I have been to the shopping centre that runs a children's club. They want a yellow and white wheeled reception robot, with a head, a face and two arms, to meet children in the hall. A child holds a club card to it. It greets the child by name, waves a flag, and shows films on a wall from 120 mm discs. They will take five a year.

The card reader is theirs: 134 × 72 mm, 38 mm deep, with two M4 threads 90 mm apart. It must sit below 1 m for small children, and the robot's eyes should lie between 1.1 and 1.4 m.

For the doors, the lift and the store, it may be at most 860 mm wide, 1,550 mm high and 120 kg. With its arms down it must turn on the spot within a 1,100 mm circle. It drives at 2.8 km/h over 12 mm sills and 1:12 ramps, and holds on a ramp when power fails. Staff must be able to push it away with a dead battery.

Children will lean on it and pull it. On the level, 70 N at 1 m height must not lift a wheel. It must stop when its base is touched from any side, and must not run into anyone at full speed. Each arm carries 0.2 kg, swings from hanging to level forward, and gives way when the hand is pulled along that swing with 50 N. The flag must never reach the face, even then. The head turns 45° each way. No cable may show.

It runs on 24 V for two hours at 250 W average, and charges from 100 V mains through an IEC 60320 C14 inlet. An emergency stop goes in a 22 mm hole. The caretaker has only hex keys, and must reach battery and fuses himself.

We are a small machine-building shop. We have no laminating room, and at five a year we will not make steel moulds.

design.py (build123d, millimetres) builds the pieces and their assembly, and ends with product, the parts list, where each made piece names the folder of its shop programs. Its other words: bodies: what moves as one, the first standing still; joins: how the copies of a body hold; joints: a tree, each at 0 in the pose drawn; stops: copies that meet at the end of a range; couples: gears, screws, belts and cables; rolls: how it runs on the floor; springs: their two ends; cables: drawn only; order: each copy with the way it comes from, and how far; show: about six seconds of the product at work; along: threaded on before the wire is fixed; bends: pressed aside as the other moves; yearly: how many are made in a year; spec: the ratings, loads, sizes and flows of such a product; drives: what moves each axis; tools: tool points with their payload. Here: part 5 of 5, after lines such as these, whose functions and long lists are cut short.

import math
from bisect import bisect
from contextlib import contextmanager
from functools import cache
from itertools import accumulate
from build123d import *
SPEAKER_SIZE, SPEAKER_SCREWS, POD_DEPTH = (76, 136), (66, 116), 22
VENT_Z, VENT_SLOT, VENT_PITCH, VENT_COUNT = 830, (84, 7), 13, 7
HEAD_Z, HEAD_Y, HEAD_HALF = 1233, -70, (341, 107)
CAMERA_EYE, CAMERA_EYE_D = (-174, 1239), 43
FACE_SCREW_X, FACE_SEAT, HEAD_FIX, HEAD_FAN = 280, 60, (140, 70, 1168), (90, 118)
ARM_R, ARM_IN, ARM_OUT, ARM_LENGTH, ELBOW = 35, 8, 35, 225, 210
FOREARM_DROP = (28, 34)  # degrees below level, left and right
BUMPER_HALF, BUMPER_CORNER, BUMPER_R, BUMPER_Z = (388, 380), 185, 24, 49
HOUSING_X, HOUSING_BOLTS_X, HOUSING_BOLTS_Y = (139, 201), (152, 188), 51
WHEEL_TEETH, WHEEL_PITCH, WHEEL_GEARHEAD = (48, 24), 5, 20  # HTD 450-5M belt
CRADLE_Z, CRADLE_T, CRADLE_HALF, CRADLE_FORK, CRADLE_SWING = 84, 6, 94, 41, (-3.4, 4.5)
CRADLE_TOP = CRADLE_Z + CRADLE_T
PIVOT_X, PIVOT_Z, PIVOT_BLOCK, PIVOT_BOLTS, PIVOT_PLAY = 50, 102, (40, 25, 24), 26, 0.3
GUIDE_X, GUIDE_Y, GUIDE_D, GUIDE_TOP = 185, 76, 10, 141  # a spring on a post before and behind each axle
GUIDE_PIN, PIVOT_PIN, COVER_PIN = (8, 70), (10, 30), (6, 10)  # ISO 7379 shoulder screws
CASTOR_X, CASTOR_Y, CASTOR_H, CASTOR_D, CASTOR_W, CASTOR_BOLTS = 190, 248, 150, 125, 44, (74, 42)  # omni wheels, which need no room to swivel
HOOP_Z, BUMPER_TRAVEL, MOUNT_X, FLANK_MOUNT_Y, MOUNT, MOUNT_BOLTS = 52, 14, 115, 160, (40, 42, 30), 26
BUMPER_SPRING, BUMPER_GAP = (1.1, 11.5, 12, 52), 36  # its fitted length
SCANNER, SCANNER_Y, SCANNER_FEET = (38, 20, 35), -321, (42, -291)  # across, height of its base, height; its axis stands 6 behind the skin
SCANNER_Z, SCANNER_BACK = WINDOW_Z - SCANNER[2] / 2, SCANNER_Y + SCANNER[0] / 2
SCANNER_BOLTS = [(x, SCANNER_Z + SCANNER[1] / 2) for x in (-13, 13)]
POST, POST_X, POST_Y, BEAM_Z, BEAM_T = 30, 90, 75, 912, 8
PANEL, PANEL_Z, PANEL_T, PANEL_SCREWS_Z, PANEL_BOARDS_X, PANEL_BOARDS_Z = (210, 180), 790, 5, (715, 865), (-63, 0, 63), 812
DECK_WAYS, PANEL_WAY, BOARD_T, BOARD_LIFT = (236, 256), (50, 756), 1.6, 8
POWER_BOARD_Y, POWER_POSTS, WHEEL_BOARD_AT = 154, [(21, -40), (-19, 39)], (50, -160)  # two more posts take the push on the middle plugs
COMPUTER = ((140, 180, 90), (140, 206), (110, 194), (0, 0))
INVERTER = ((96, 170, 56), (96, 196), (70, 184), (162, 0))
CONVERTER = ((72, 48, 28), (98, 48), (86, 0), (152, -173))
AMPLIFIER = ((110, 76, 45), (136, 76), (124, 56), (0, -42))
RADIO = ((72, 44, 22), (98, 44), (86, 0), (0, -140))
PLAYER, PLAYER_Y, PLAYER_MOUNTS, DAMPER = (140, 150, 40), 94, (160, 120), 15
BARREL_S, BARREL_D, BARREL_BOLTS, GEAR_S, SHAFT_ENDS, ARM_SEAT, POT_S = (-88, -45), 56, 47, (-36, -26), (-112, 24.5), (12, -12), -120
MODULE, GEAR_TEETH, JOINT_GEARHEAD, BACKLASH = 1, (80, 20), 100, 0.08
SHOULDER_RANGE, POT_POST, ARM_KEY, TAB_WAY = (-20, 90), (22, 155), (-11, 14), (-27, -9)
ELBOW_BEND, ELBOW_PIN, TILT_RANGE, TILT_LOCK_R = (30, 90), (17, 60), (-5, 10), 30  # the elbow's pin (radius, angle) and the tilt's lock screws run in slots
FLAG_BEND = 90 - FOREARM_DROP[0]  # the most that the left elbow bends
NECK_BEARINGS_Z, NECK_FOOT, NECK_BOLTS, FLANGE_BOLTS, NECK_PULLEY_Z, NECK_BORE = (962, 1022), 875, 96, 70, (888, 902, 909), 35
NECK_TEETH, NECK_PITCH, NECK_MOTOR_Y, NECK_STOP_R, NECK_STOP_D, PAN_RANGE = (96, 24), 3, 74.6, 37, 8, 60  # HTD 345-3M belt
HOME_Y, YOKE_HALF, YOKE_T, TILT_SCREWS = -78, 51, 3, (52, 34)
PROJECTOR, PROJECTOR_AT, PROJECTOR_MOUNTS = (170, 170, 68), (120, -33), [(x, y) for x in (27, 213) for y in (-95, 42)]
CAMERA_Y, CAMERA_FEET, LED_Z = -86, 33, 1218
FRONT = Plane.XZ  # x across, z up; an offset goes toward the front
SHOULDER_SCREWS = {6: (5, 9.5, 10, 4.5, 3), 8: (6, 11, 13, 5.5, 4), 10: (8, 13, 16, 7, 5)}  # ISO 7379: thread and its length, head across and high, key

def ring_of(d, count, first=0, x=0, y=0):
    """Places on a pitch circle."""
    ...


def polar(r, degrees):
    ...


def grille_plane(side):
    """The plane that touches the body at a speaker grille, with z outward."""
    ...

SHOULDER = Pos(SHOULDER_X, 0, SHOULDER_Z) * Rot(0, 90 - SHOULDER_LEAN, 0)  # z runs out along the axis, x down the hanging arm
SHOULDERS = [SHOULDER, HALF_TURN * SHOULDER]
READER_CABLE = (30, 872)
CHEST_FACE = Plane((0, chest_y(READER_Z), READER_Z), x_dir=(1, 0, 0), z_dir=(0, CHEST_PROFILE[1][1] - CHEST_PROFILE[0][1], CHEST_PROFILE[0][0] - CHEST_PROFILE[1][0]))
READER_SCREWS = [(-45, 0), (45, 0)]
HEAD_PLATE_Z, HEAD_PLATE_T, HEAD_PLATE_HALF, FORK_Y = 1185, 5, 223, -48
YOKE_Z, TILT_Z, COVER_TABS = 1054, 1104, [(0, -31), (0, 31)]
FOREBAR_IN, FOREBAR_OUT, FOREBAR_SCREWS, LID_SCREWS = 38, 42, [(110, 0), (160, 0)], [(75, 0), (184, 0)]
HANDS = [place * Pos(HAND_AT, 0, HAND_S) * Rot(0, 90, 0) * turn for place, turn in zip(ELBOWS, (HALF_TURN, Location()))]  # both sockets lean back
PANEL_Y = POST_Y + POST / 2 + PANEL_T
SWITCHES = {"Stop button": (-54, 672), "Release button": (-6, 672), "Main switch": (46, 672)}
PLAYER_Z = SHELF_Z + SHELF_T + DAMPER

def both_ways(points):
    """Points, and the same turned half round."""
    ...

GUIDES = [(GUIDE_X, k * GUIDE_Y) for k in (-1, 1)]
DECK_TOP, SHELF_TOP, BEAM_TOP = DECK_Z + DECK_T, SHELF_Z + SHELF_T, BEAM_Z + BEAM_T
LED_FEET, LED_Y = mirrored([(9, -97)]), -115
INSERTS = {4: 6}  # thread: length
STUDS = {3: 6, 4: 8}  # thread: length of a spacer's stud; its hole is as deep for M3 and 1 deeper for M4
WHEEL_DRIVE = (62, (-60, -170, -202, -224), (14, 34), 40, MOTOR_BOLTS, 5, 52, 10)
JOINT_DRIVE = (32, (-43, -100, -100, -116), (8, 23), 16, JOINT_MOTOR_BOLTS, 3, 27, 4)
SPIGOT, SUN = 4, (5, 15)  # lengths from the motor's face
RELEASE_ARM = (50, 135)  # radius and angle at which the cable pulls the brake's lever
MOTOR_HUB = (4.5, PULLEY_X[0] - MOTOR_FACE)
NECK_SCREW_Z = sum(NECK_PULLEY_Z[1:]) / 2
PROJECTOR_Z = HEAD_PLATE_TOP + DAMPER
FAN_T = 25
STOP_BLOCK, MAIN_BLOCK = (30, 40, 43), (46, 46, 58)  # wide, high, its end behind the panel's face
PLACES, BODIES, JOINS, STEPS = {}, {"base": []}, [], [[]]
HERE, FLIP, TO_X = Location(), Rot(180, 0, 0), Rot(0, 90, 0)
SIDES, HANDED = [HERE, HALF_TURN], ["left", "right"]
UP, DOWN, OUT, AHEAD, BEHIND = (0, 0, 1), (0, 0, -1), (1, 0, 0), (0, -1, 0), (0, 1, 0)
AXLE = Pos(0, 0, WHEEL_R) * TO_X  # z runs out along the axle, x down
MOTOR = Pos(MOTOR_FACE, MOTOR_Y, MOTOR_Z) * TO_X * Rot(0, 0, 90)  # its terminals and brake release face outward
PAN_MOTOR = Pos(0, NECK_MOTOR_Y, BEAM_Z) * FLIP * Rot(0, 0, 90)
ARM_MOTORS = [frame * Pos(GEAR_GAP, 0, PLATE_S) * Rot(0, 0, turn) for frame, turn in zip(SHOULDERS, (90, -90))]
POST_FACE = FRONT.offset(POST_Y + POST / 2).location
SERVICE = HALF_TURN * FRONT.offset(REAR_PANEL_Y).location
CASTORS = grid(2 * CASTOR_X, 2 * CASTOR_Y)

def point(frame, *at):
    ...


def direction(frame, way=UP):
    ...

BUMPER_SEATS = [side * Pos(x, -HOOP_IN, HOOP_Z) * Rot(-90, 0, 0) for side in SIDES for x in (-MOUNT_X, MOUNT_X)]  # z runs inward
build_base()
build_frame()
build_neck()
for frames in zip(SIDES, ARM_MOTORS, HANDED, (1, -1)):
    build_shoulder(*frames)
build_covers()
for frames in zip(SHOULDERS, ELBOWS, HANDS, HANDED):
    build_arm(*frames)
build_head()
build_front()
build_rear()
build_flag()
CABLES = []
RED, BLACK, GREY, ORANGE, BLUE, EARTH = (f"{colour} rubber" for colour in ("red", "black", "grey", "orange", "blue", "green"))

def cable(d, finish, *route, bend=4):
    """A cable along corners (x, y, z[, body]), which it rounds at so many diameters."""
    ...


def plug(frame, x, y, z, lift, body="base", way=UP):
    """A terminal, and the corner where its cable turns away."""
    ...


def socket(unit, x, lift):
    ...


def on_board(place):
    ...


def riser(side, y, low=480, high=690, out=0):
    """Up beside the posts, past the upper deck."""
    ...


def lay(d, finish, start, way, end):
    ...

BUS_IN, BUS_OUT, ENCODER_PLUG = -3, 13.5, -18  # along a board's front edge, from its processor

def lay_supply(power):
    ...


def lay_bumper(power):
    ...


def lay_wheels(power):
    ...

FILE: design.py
def lay_release():
    """A Bowden cable from the release button to each brake, and its wire on to the lever."""
    (across, z), (_, front, back, _) = SWITCHES["Release button"], WHEEL_DRIVE[1]
    for side, hand, x in zip(SIDES, HANDED, (-1, 1)):
        on_brake = lambda lift: plug(side * MOTOR, *polar(*RELEASE_ARM), back, lift, f"{hand} cradle")
        way = [(x * 150, 51, z + 6), (x * 150, 6, 486), (x * 236, x * 90, 380)]
        cable(5, BLACK, *plug(SERVICE, across - 5 * x, z + 6, -STOP_BLOCK[2], 82, way=DOWN), *way, *on_brake(-134)[::-1], bend=12)
        cable(1.5, "steel", *on_brake(front - 8 - back))


def lay_joints(power, wheel_driver):
    right, neck, left = (on_board(POST_FACE * Pos(x, PANEL_BOARDS_Z, PANEL_T)) for x in PANEL_BOARDS_X)
    window = lambda x, z=0: [(x, y, PANEL_WAY[1] + z) for y in (-64, -126)]
    supply_in, supply_out, motor_plug, encoder_plug, position_plug = (-7.5, 31), (-17.5, 31), (12, 31), (1 + ENCODER_PLUG, -27), (20.5, 13)
    lay(4, RED, power(44, 0, 140), [(120, 112, 466), *riser(1, 40, 496), *window(39)], left(*supply_in, 26))
    lay(4, GREY, wheel_driver(BUS_IN, -27, 120), [(-112, -110, 452), *riser(-1, 40), *window(-39)], right(1 + BUS_IN, -27, 24))
    for a, b in ((left, neck), (neck, right)):
        lay(3, RED, a(*supply_out, 20), [], b(*supply_in, 20))
        lay(4, GREY, a(1 + BUS_IN, -27, 18), [], b(1 + BUS_OUT, -27, 18))
    for driver, motor, frame, x in zip((left, right), ARM_MOTORS, SHOULDERS, (1, -1)):
        lay(3, RED, driver(*motor_plug, 28), window(x * 60, 4)[::-1], plug(motor, -17, 0, -94, 24, way=(-1, 0, 0)))
        lay(3, GREY, driver(*encoder_plug, 23), window(x * 48, -5)[::-1], plug(motor, -16.8, 0, -110, 20, way=(-1, 0, 0)))
        lay(3, BLUE, driver(*position_plug, 25), window(x * 52, 5)[::-1], plug(frame, 0, 0, POT_S - 15, 34, way=DOWN))
    for finish, at, x, z in ((RED, motor_plug, 1, -94), (GREY, encoder_plug, -1, -110)):
        lay(3, finish, neck(*at, 24), [(x * 16, -116, 944), (x * 60, -40, 944), (x * 60, 50, 944), (x * 24, 106, 965)], plug(PAN_MOTOR, -17, 0, z, 15, way=(-1, 0, 0)))
    lay(3, BLUE, neck(*position_plug, 16), [], plug(HERE, 0, HOME_Y - 4, BEAM_Z - 24, 32, way=AHEAD))


def lay_equipment():
    player = lambda x, lift: plug(Pos(0, PLAYER_Y, PLAYER_Z), x, -50, PLAYER[2], lift)
    lay(4, GREY, plug(HERE, 0, SCANNER_BACK, SCANNER_BOLTS[0][1], 94, way=BEHIND), [(0, -208, 464)], socket(COMPUTER, 0, 60))
    lay(4, GREY, plug(CHEST_FACE.location, 0, 0, 0, 22, way=DOWN), [(READER_CABLE[0], -184, READER_CABLE[1]), (READER_CABLE[0], -138, READER_CABLE[1]), (62, -146, 700), (62, -40, 690), *riser(1, -30)[::-1]], socket(COMPUTER, 44, 70))
    lay(4, RED, socket(CONVERTER, 0, 100), riser(1, -46, high=664), socket(AMPLIFIER, 42, 36))
    lay(4, GREY, socket(COMPUTER, -30, 70), riser(-1, -18, high=664), socket(AMPLIFIER, -42, 36))
    lay(4, GREY, socket(COMPUTER, -20, 80), [*riser(-1, -44, 492, 652), (-40, -44, 652)], socket(RADIO, -20, 47))
    lay(4, GREY, socket(COMPUTER, -10, 90), riser(-1, 14, 502, 668), player(-40, 30))
    lay(3, RED, socket(AMPLIFIER, 14, 20), [], socket(RADIO, 14, 43))
    lay(3, RED, socket(AMPLIFIER, 0, 32), [], player(0, 22))
    for finish, x in ((RED, -14), (BLACK, -11)):
        lay(2, finish, socket(AMPLIFIER, x, 60), [(x, 70, 720), (x, 70, VENT_Z - 26)], [(x, PANEL_Y + 1, VENT_Z - 10)])
    for x in (1, -1):
        lay(3, BLACK, socket(AMPLIFIER, 28 * x, 26), riser(x, -6, 540, 654, 6)[::-1], plug(grille_plane(x).location, 0, 0, -POD_DEPTH - 36, 16, way=DOWN))

def lay_head():
    bore = lambda x, y, top: [(x, y, 730), (x, y, NECK_FOOT - 10), (x, y, YOKE_Z, "neck"), (x / 2, y + 6, TILT_Z, "neck"), (x, y, HEAD_PLATE_Z - 20, "head"), (x, y, top, "head")]
    lights = lambda x, lift: plug(FRONT.location, x, LED_Z + 12, BOARD_LIFT + BOARD_T - LED_Y, lift, "head")
    projector = lambda y, z: [(PROJECTOR_AT[0] - PROJECTOR[0] / 2, y, PROJECTOR_Z + z, "head")]
    lay(6, ORANGE, socket(INVERTER, 20, 60), [*riser(1, 24, high=704), *bore(7, 7, PROJECTOR_Z + 28)], projector(7, 28))
    lay(6, GREY, socket(COMPUTER, 20, 84), [*riser(1, 8, 500, 700), *bore(7, -7, PROJECTOR_Z + 44)], projector(-7, 44))
    lay(5, GREY, socket(COMPUTER, 10, 100), [*riser(-1, 27, 514, 704), *bore(-7, -7, CAMERA_EYE[1])], plug(HERE, CAMERA_EYE[0], CAMERA_Y + 25, CAMERA_EYE[1], 36, "head", BEHIND))
    lay(4, RED, socket(CONVERTER, 20, 110), [*riser(1, -18, 490, 712, 8), *bore(-7, 7, 1262), (0, -140, 1262, "head")], lights(0, 16))
    lay(3, GREY, socket(COMPUTER, -58, 50), [(-62, 44, 458), *riser(-1, 4, 508, 712, 8), *bore(0, 0, 1272), (20, -138, 1272, "head")], lights(20, 14))
    lay(3, RED, lights(-10, 14), [(-10, -138, 1256, "head"), (-60, -60, 1256, "head"), (-120, -30, 1250, "head")], plug(HERE, CAMERA_EYE[0] + 12, CAMERA_Y + 25, CAMERA_EYE[1] + 11, 24, "head", BEHIND))
    for x, fan_plug in ((1, 10), (-1, -20)):
        for finish, k in ((RED, -1), (BLACK, 1)):
            way = [(fan_plug + 1.25 * k, -136, 1286 + k, "head"), (20 * x + k, 70, 1286 + k, "head")]
            lay(2, finish, lights(fan_plug + 1.25 * k, 12), way, plug(HERE, x * HEAD_FAN[0] + 1.5 * k, HEAD_FAN[1] - FAN_T / 2, HEAD_Z + 30, 18, "head"))


power_board = on_board(Pos(0, POWER_BOARD_Y, DECK_TOP))
lay_supply(power_board)
lay_bumper(power_board)
lay_release()
lay_joints(power_board, lay_wheels(power_board))
lay_equipment()
lay_head()


# ---------------------------------------------------------------- the product
YELLOW, WHITE, GREEN, CREAM = "#d6cd12 paint", "#ecebe2 paint", "#2f8f3a", "#dedbc4 plastic"
STEEL, C45, FREE_STEEL = "mild steel S235", "steel C45", "free-cutting steel 11SMnPb30"
ALU, ALU_SHEET, ALU_SECTION, ACETAL = "aluminium 6061-T6", "aluminium 5052-H32", "aluminium 6063-T6", "acetal (POM)"
MADE = [  # material, finish, pieces
    ("ABS", WHITE, "Front shell, Rear shell"),
    ("PC", "#ecebe2 plastic", "Face"),  # opal and unpainted, so that the LEDs glow through
    ("PA12", YELLOW, "Wheel cover A, Wheel cover B, Belly panel, Chest box, Shoulder cap, Eye bezel, Left ear, Right ear"),
    ("PA12", WHITE, "Left head shell, Right head shell, Neck cover, Arm tray, Arm cover, Forearm, Forearm lid, Service panel"),
    ("PA12", "#15130f paint", "Front foot frame"),
    ("PA12", "white plastic", "Rear foot frame, Shell anchor, Seam rail, Seam tie, Chest mount, Left speaker pod, Right speaker pod, Face block"),
    ("PA12", f"{GREEN} paint", "Cuff"),
    ("PA12", "#b3a562 paint", "Finial"),
    (ACETAL, f"{GREEN} plastic", "Hand"),
    (ACETAL, "black plastic", "Bumper mount, Pivot block"),
    ("acrylic", "#15130f plastic", "Camera window, Remote window"),
    ("foam", CREAM, "Bumper cushion"),
    ("foam", "black foam", "Battery pad"),
    ("felt", "grey felt", "Felt ring"),
    ("fabric", "#efe4d8 cloth", "Flag"),
    ("phenolic laminate", "brown plastic", "Clutch disc, Elbow disc, Tilt disc"),
    ("phenolic laminate", "black plastic", "Flag pole"),
    (STEEL, "black paint", "Chassis plate, Chassis rib, Ballast block, Motor bracket, Belt guard, Belt pan, Bumper hoop, Switch cam, Nose bracket, Scanner bracket, Inlet plate, Battery tray"),
    ("structural steel S355", "black paint", "Castor beam, Drive cradle, Shoulder plate"),
    ("wear steel 450 HB", "blackened steel", "Thrust washer, Forearm bar, Elbow washer, Elbow cap"),
    ("structural steel S355", "blackened steel", "Stop finger"),
    (STEEL, "zinc steel", "Bearing cap, Home vane, Nut plate, Switch plate"),
    (FREE_STEEL, "zinc steel", "Deck pillar, Castor spacer, Spring cap"),
    (FREE_STEEL, "blackened steel", "Pulley spacer, Inner spacer, Outer spacer, Shoulder spacer, Guide post, Stop post"),
    (C45, "blackened steel", "Axle, Shoulder gear, Shoulder pinion"),
    ("alloy steel 42CrMo4", "blackened steel", "Shoulder shaft"),  # from bar that is sold quenched and tempered, yield 750 MPa
    ("spring steel", "steel", "Wheel spring, Bumper spring"),
    (ALU, "aluminium", "Axle housing, Battery leg, Shoulder beam, Shoulder housing, Arm hub, Elbow boss, Neck housing, Neck tube, Neck spacer"),
    ("aluminium 7075-T6", "aluminium", "Arm bar"),
    (ALU_SECTION, "aluminium", "Frame post, Shelf rail, Foot rail"),
    (ALU_SHEET, "aluminium", "Lower deck, Upper deck, Driver panel, Fan panel, Pot plate, Neck motor plate, Yoke, Tilt bracket, Head plate, Camera bracket, LED bracket"),
    ("FR4", "green", "Power board, Wheel driver, Joint driver, LED board"),
]
PITCH = {3: 0.5, 4: 0.7, 5: 0.8, 6: 1, 8: 1.25}


def threads(d, points, start, end, male=False, pitch=None):
    return [{"male": male, "d": d, "pitch": pitch or PITCH[d], "from": [x, y, start], "to": [x, y, end]} for x, y in points]


def cross_thread(d, z, start, end):
    return [{"male": False, "d": d, "pitch": PITCH[d], "from": [start, 0, z], "to": [end, 0, z]}]


def bought(name, finish, material, grams=None, tapped=None, **words):
    return {"bought": name, "finish": finish, "material": material, **({"grams": grams} if grams else {}), **({"threads": tapped} if tapped else {}), **words}


def gearmotor_parts(kind, drive, gearbox, motor, grams):
    _, (face, *_), _, _, bolts, screw, spigot, _ = drive
    parts = {"gearhead": (gearbox, "steel", threads(screw, ring_of(bolts, 4, 45), 0, -2.2 * screw) + threads(spigot, AXIS, face, face + SPIGOT + 0.5, pitch=0.75)),
             "output shaft": (gearbox, "steel", None), "sun pinion": (gearbox, "steel", None), "motor": (motor, "black paint", threads(spigot, AXIS, face, face + SPIGOT, True, 0.75)),
             "rotor": (motor, "copper", None), "encoder": (motor, "black plastic", None), "brake": (motor, "zinc steel", None)}
    return {f"{kind} {part}": bought(name, finish, "steel", weight, tapped) for (part, (name, finish, tapped)), weight in zip(parts.items(), grams)}


def spacer(d, length):
    return bought(f"hexagon spacer M{d} x {length}, male-female", "brass", "brass", None, threads(d, AXIS, 0, -STUDS[d], True) + threads(d, AXIS, length, length - STUDS[d]))


def shoulder_screw(d, length):
    thread, tip = SHOULDER_SCREWS[d][:2]
    return bought(f"shoulder screw ISO 7379 {d} x {length}, M{thread}", "blackened steel", "steel", None, threads(thread, AXIS, -length, -length - tip, True))


AXIS = [(0, 0)]
STANDARDS = {"Screw": "ISO4762", "Button screw": "ISO7380", "Tapping screw": "TAPPING", "Set screw": "ISO4026", "Washer": "ISO7089", "Clinch nut": "CLINCH"}
CASTOR, DRIVE_WHEEL = "omni-wheel castor 125 mm, double row, ball bearings, 60 kg, plate 90 x 60", "drive wheel 200 x 50, urethane on aluminium, bore 20 keyed"
POT, MICROSWITCH, CODE_READER = "potentiometer 10 k, continuous rotation, 6 mm shaft", "microswitch V-series with simulated-roller lever, 24 V 5 A, normally closed", "2D code reader 5 V 2 W, USB"
STOP_BUTTON, MAIN_SWITCH, RELEASE_BUTTON = "emergency stop button 22 mm, 24 V 6 A, two contacts, normally closed", "rotary main switch 22 mm, 24 V 40 A", "twist-lock pull button 22 mm for two Bowden cables, with switch 24 V 6 A, normally closed"
BOUGHT = {
    **{name: {"bought": f"{STANDARDS[kind]} {size}"} for name in PLACES for kind, _, size in [name.rpartition(" ")] if kind in STANDARDS},
    **{f"Insert M{d}": {"bought": f"INSERT M{d}x{length}"} for d, length in INSERTS.items()},
    **{f"{kind} bearing {ring} ring": {"bought": f"BEARING {size}"} for kind, size in (("Wheel", 6204), ("Shoulder", 6002)) for ring in ("inner", "outer")},
    **{f"Neck bearing {ring} ring": bought("ball bearing 6809-2RS, 45 x 58 x 7", "steel", "steel", 20) for ring in ("inner", "outer")},
    **{f"Key {size}x{length}": bought(f"parallel key DIN 6885 A {size} x {size} x {length}", "steel", "steel") for size, length in ((6, 18), (6, 40), (4, 25))},
    **{f"Spacer M{d}x{length}": spacer(d, length) for d, length in ((3, 8), (3, 20), (4, 30), (4, 35))},
    "Axle nut": bought("thin all-metal self-locking nut M16 x 1.5", "zinc steel", "steel", None, threads(16, AXIS, 0, 8, pitch=1.5)),
    "Earth nut": {"bought": "ISO4032 M4"},
    "Pan stop pin": bought("hardened dowel ISO 8734, 8 m6 x 30", "steel", "bearing steel 100Cr6"),
    "Elbow stop pin": bought("hardened dowel ISO 8734, 4 m6 x 16", "steel", "bearing steel 100Cr6"),
    "Hub dowel": bought("hardened dowel ISO 8734, 4 m6 x 12", "steel", "bearing steel 100Cr6"),
    "Toothed washer": bought("toothed lock washer DIN 6797 A 4.3 x 8", "zinc steel", "spring steel"),
    "Shaft washer": bought("thick washer DIN 6340, 6.4 x 17 x 3", "blackened steel", "steel"),
    **{f"Grommet {size}": bought(f"push-in rubber grommet {size}, for 6 mm plate", "black rubber", "rubber") for size in ("14x10", "36x30")},
    "Battery strap": bought("webbing strap 25 mm with cam buckle", "black cloth", "fabric", 60),
    "Tilt spring": bought("disc spring DIN 2093 A 12.5 x 6.2 x 0.7, free height 1", "blackened steel", "spring steel"),
    "Shoulder locknut": bought("locknut KM2, M15 x 1", "blackened steel", "steel", None, threads(15, AXIS, 0, 5, pitch=1)),
    "Neck locknut": bought("locknut KM9, M45 x 1.5", "blackened steel", "steel", None, threads(45, AXIS, 0, 10, pitch=1.5)),
    "Clutch spring": bought("disc spring DIN 2093 B 31.5 x 16.3 x 1.25, free height 2.15", "blackened steel", "spring steel"),
    "Elbow spring": bought("disc spring DIN 2093 B 31.5 x 16.3 x 1.25, free height 2.15", "blackened steel", "spring steel"),
    "Guide pin": shoulder_screw(*GUIDE_PIN),
    "Pivot pin": shoulder_screw(*PIVOT_PIN),
    "Cover stud": shoulder_screw(*COVER_PIN),
    "Pane screw": {"bought": "ISO7380 M5x12", "finish": "blackened steel"},
    "Contact strip": bought("safety contact strip 16 x 4, 840 long, normally closed chain, 24 V 1.5 A, 10 N", "black rubber", "TPE", 70),
    "Damper": bought("rubber-metal mount 15 x 15, M4 male-female", "black rubber", "rubber", 6, threads(4, AXIS, 0, -6, True) + threads(4, AXIS, DAMPER, DAMPER - 6)),
    **gearmotor_parts("Wheel", WHEEL_DRIVE, f"planetary gearbox 62 mm, {WHEEL_GEARHEAD}:1", "DC servo motor 24 V 120 W, 3000 rpm, with spring brake 0.25 N m with cable release, and 500-line encoder 3.3 V", (800, 300, 20, 950, 550, 50, 400)),
    **gearmotor_parts("Joint", JOINT_DRIVE, f"planetary gearbox 32 mm, {JOINT_GEARHEAD}:1, 8 mm keyed shaft", "DC servo motor 24 V 20 W, with encoder 3.3 V", (130, 60, 3, 140, 70, 15)),
    "Wheel pulley": bought("timing pulley HTD 48-5M-15, bore 20 keyed", "aluminium", "aluminium"),
    "Motor pulley": bought("timing pulley HTD 24-5M-15, bore 14 keyed", "aluminium", "aluminium", None, cross_thread(4, sum(MOTOR_HUB) / 2, -14, -7)),
    "Neck pulley": bought("timing pulley HTD 96-3M-09, bore 45", "aluminium", "aluminium", None, cross_thread(4, NECK_SCREW_Z, 30, 22.5)),  # its supplier bores it and reams it for the stop pin
    "Neck pinion": bought("timing pulley HTD 24-3M-09, bore 8 keyed", "aluminium", "aluminium", None, cross_thread(4, NECK_SCREW_Z, -9, -4)),
    "Wheel belt": bought("timing belt HTD 450-5M-15", "black rubber", "rubber"),
    "Neck belt": bought("timing belt HTD 345-3M-09", "black rubber", "rubber"),
    "Wheel hub": bought(DRIVE_WHEEL, "aluminium", "aluminium"),
    "Tyre": bought(DRIVE_WHEEL, "grey rubber", "TPU"),
    "Castor fork": bought(CASTOR, "zinc steel", "steel", 340),
    "Castor wheel": bought(CASTOR, "grey rubber", "TPU", 320),
    "Battery": bought("lithium-ion battery 24 V 30 Ah with protection board and thermistor", "blue plastic", "ABS", 8000),
    "Computer": bought("fanless embedded computer 24 V 40 W with terminated CAN, video, audio and a switching output", "grey paint", "aluminium", 2600),
    "Inverter": bought("inverter 24 V to 100 V AC 300 W", "aluminium", "aluminium", 1200),
    "Charger": bought("lithium-ion charger 100 V AC to 29.4 V 8 A, fused, with interlock contact", "black paint", "aluminium", 1400),
    "Converter": bought("DC converter 24 V to 12 V 60 W", "aluminium", "aluminium", 220),
    "Contactor": bought("contactor 24 V 40 A, coil 24 V 3 W, with normally closed mirror contact", "black plastic", "PA6", 250),
    "Fuse holder": bought("fuse block 32 V with fuses 40 A and 10 A and a negative bar", "black plastic", "PA6", 140),
    "Amplifier": bought("audio amplifier 12 V 2 x 10 W", "black paint", "aluminium", 450),
    "Radio": bought("wireless link and microphone receiver 12 V 4 W", "white plastic", "ABS", 130),
    "Disc player": bought("slot-loading CD/DVD player 12 V 10 W", "zinc steel", "steel", 850),
    "Projector": bought("compact projector 100 V AC 150 W", "#1b1b1b plastic", "PC", 1900),
    "Camera": bought("video camera 12 V 2 W with lens", "black paint", "aluminium", 160, threads(6, AXIS, 0, 8)),
    "Scanner": bought("compact laser scanner 38 x 38 x 35, 360 degrees, 12 m, class 1, 5 V 1.5 W, USB", "#15130f plastic", "PC", 50,
                      [{"male": False, "d": 3, "pitch": PITCH[3], "from": [x, SCANNER[0] / 2, z - SCANNER_Z], "to": [x, SCANNER[0] / 2 - 6, z - SCANNER_Z]} for x, z in SCANNER_BOLTS]),
    "Code reader": bought(CODE_READER, "#8d8f88 plastic", "ABS", 400, threads(4, READER_SCREWS, 0, 9)),
    "Reader glass": bought(CODE_READER, "#1a1c1a plastic", "acrylic", 6),
    "Reader lamp": bought(CODE_READER, "#3a2a22 plastic", "acrylic", 1),
    "Speaker": bought("oval loudspeaker 8 ohm 10 W", "black paint", "steel", 380),
    "Body fan": bought("fan 80 mm 12 V 2 W", "black plastic", "PBT-GF30", 80),
    "Head fan": bought("fan 60 mm 12 V 1.5 W", "black plastic", "PBT-GF30", 50),
    "Bumper switch": bought(MICROSWITCH, "black plastic", "PBT-GF30", 7),
    "Switch lever": bought(MICROSWITCH, "steel", "stainless spring steel 301", flexible=True),
    "Home sensor": bought("slotted optical sensor 3.3 V", "black plastic", "PC", 4),
    "Potentiometer": bought(POT, "blue plastic", "PBT-GF30", 16, threads(10, AXIS, 0, 6, True, 0.75)),
    "Potentiometer shaft": bought(POT, "steel", "steel", 5),
    "Potentiometer nut": bought("panel nut M10 x 0.75", "brass", "brass", None, threads(10, AXIS, 0, 2, pitch=0.75)),
    "Stop button": bought(STOP_BUTTON, "yellow plastic", "PA6", 20, threads(22, AXIS, 0, -14, True, 1.5)),
    "Stop button knob": bought(STOP_BUTTON, "red plastic", "PA6", 12),
    "Stop button block": bought(STOP_BUTTON, "black plastic", "PBT-GF30", 35),
    "Release button": bought(RELEASE_BUTTON, "grey plastic", "PA6", 20, threads(22, AXIS, 0, -14, True, 1.5)),
    "Release button knob": bought(RELEASE_BUTTON, "blue plastic", "PA6", 4),
    "Release button block": bought(RELEASE_BUTTON, "black plastic", "PBT-GF30", 60),
    "Main switch block": bought(MAIN_SWITCH, "black plastic", "PBT-GF30", 130),
    "Main switch": bought(MAIN_SWITCH, "grey plastic", "PA6", 25, threads(22, AXIS, 0, -14, True, 1.5)),
    "Main switch knob": bought(MAIN_SWITCH, "black plastic", "PA6", 6),
    "Switch nut": bought("panel nut M22 x 1.5", "black plastic", "PA6", None, threads(22, AXIS, 0, 5, pitch=1.5)),
    "Mains inlet": bought("mains inlet IEC 60320 C14, 250 V 10 A", "black plastic", "PA6", 12),
}
JOINTS, COUPLES, DRIVES = [], [], []


def joint(name, on, moves, frame, at=(0, 0, 0), axis=UP, kind="hinge", **words):
    JOINTS.append({"name": name, "type": kind, "on": on, "moves": moves, "at": point(frame, *at), "axis": direction(frame, axis), **words})


def driven(name, on, body, kind, k, motor, axis, stage, rated, peak, speed, **words):
    """A gearmotor's output shaft and rotor, which follow the joint that they drive."""
    for part in ("drive", "rotor"):
        JOINTS.append({"name": f"{name} {part}", "type": "hinge", "on": on, "moves": f"{body} {part}", "at": point(motor, 0, 0, -5 if part == "drive" else -70), "axis": axis})
    COUPLES.append({"follows": f"{name} drive", "drive": name, **stage})
    COUPLES.append({"follows": f"{name} rotor", "drive": f"{name} drive", "ratio": WHEEL_GEARHEAD if kind == "Wheel" else JOINT_GEARHEAD, "between": [f"{kind} sun pinion-{k}", f"{kind} output shaft-{k}"], "unit": True})
    DRIVES.append({"joint": name, "by": [f"{kind} motor-{k}", f"{kind} rotor-{k}"], "rated": rated, "peak": peak, "speed": speed, **words})


# The joint drivers limit the motors to 0.56 A at the shoulders (8 N m) and 0.43 A at the neck (6 N m). Pulled past its range, an arm meets a stop post, and the potentiometer finds it after the slip.
# The flag leans back toward the shoulder, and a second pin keeps the left elbow from bending further than drawn.
#   So the flag passes under the head from stop post to stop post, at every elbow, pan and tilt.
# Each elbow holds 9 N m by 1400 N of spring force. The head's tilt is set with its two lock screws slack, and they then hold 35 N m.
for k, (side, hand, sign) in enumerate(zip(SIDES, HANDED, (1, -1)), 1):
    forward, frame, bends = (0, 0, -sign), side * SHOULDER, (ELBOW_BEND[0], FLAG_BEND) if hand == "left" else ELBOW_BEND
    joint(f"{hand} suspension", "base", f"{hand} cradle", side, (PIVOT_X, 0, PIVOT_Z), AHEAD, range=list(CRADLE_SWING))
    joint(f"{hand} wheel", f"{hand} cradle", f"{hand} wheel", side * AXLE, (0, 0, sum(HOUSING_X) / 2), (0, 0, sign))
    driven(f"{hand} wheel", f"{hand} cradle", f"{hand} wheel", "Wheel", k, side * MOTOR, list(OUT), {"between": [f"Motor pulley-{k}", f"Wheel pulley-{k}"], "belt": f"Wheel belt-{k}"}, 8, 16, 446, brake=True)
    joint(f"{hand} shoulder", "base", f"{hand} arm", frame, (0, 0, sum(BARREL_S) / 2), forward, range=list(SHOULDER_RANGE))
    driven(f"{hand} shoulder", "base", f"{hand} arm", "Joint", k + 1, ARM_MOTORS[k - 1], direction(frame, forward),
           {"ratio": -GEAR_TEETH[0] / GEAR_TEETH[1], "between": [f"Shoulder pinion-{k}", f"Shoulder gear-{k}"]}, 6, 8, 45)
    joint(f"{hand} elbow", f"{hand} arm", f"{hand} forearm", frame, (ELBOW, 0, FOREBAR_IN), forward, range=[bend + FOREARM_DROP[k - 1] - 90 for bend in bends], holds_by=[f"Elbow disc-{k}", f"Forearm bar-{k}"])
joint("head pan", "base", "neck", HERE, (0, 0, sum(NECK_BEARINGS_Z) / 2), range=[-PAN_RANGE, PAN_RANGE])
driven("head pan", "base", "neck", "Joint", 1, PAN_MOTOR, list(UP), {"between": ["Neck pinion-1", "Neck pulley-1"], "belt": "Neck belt-1"}, 3, 6, 45)
joint("head tilt", "neck", "head", HERE, (0, 0, TILT_Z), OUT, range=list(TILT_RANGE), holds_by=["Tilt disc-1", "Yoke-1"])
joint("bumper", "base", "bumper", HERE, (0, 0, HOOP_Z), BEHIND, "slide", range=[-BUMPER_TRAVEL, BUMPER_TRAVEL])
for k, (x, y) in enumerate(CASTORS, 1):
    joint(f"castor {k} wheel", "base", f"castor {k} wheel", HERE, (x, y, CASTOR_D / 2), OUT)

product = {
    "name": "Wheeled reception robot",
    "yearly": 5,
    "pieces": {**{name: {"folder": name.lower().replace(" ", "_"), "material": material, "finish": finish} for material, finish, names in MADE for name in names.split(", ")}, **BOUGHT},
    "bodies": BODIES,
    "joins": JOINS,
    "joints": JOINTS,
    "couples": COUPLES,
    "drives": DRIVES,
    "stops": [*({"joint": f"{hand} suspension", "at": at, "between": [f"Drive cradle-{k}", f"{stop}-{2 * k}"]} for k, hand in enumerate(HANDED, 1) for at, stop in zip(CRADLE_SWING, ("Guide post", "Spring cap"))),
              {"joint": "bumper", "at": -BUMPER_TRAVEL, "between": ["Bumper hoop-2", "Bumper mount-3"]}, {"joint": "bumper", "at": BUMPER_TRAVEL, "between": ["Bumper hoop-1", "Bumper mount-1"]}],
    "springs": [*({"copy": f"Wheel spring-{k}", "from": [f"{HANDED[x < 0]} cradle", [x, y, CRADLE_TOP]], "to": ["base", [x, y, GUIDE_TOP]]} for k, (x, y) in enumerate(both_ways(GUIDES), 1)),
                *({"copy": f"Bumper spring-{k}", "from": ["bumper", point(seat, 0, 0, 0)], "to": ["base", point(seat, 0, 0, BUMPER_GAP)]} for k, seat in enumerate(BUMPER_SEATS, 1))],
    # The guide pins and the cams are greased: the bumper opens a switch within 4 mm, at under 30 N, and has 10 mm and its foam left.
    # That stops the robot from 0.2 m/s, at which it turns and backs. The scanner sees 82 degrees to each side, the whole width at the bumper's face, and the robot runs faster only while that field is free for 1.5 m.
    "bends": [[f"Switch lever-{k}", f"Switch cam-{(k + 1) // 2}"] for k in (1, 2, 3, 4)],
    "rolls": {"along": list(AHEAD), "wheels": [["left wheel", "Tyre-1"], ["right wheel", "Tyre-2"], *([f"castor {k} wheel", BODIES[f"castor {k} wheel"][0]] for k in (1, 2, 3, 4))]},
    "tools": [{"on": f"Hand-{k}", "at": point(wrist, 0, 0, 0), "payload_kg": 0.2} for k, wrist in enumerate(HANDS, 1)],
    # Rails. The battery (24 V, 30 Ah) feeds the fuse block: 40 A to the main switch and the power board, 10 A from the charger (100 V AC from the inlet, 8 A).
    #   Battery rail 24 V, 13 A: computer (fuse 5 A), inverter (15 A), converter (5 A), stop chain (1 A), and the six processors along the bus (1 A), which stay on through a stop.
    #   Motor rail 24 V, 18 A at peak, behind the contactor: left and right wheel driver (10 A each), the three joint drivers (3 A). It is precharged from the stop chain's end through 47 ohm, and a diode returns braking current to the battery.
    #   12 V, 5 A, from the converter: amplifier, radio, disc player, body fan; through the neck the LED board, which has plugs for the head fans and the camera.
    #   100 V AC, 3 A, from the inverter: projector, through the neck. 5 V, 0.5 A each, from the computer's USB: scanner, code reader.
    #   Earth: from the inlet to the charger, to the chassis's stud and to the inlet plate's stud. The inverter's output floats.
    # Each wheel driver (8 A at peak, tripping at 10 A) has its motor and encoder. Each joint driver (0.56 A at most) has its motor, encoder, and the shoulder's potentiometer or the neck's home sensor.
    #   Rail and motor have unlike plugs: XT30 male and female on a wheel driver, JST VH and XH on a joint driver. The LED board has XH for 12 V and PH for its dimming.
    # One CAN line runs from the computer through the power board, both wheel drivers and the right, neck and left joint driver, whose jumper ends it.
    # The computer also has the scanner, code reader, camera, projector's video, LED board's dimming, radio, disc player and amplifier, which drives the speakers.
    # The release button, the stop button, the charger's interlock, the two front switches, both strips and the two rear switches lie in series, each group on its own plug of the power board.
    #   That chain feeds the contactor's coil and both brakes: when a link opens, the brakes close whatever the motor rail holds, and a relay latches the stop until the computer starts anew.
    #   The coils return through the stop button's second contact. Behind a diode, the chain's end goes along the bus as RUN, which holds in each wheel motor's relay and gates each joint bridge.
    #   Without RUN each joint bridge shorts its motor, so that a raised arm stops and then only sinks slowly.
    #   To get off what it has touched, the computer may bridge the bumper for 2 s, but for the end that it moves toward; never the stop button.
    #   Pulled and turned, the release button frees both brakes by Bowden cables and opens the chain. The motors are then open, and the robot can be pushed, with or without its battery.
    "cables": CABLES,
    # The belts are endless and are slipped over their pulleys with the motor slid in
    "order": STEPS[0],
    "show": [{"move": {"roll": 400}, "seconds": 1.5}, {"move": {"head pan": -45, "right shoulder": 70}, "seconds": 1.5},
             {"move": {"head pan": 30, "right shoulder": 10, "left shoulder": 60}, "seconds": 1.5}, {"move": {"head pan": 0, "right shoulder": 0, "left shoulder": 0}, "seconds": 1.5}, {"light": True, "seconds": 0.6}],
    "spec": {"size": [2 * BUMPER_HALF[0], None, 1400], "grams": 105000, "volts": 24, "watts": 250, "run_hours": 2},
}
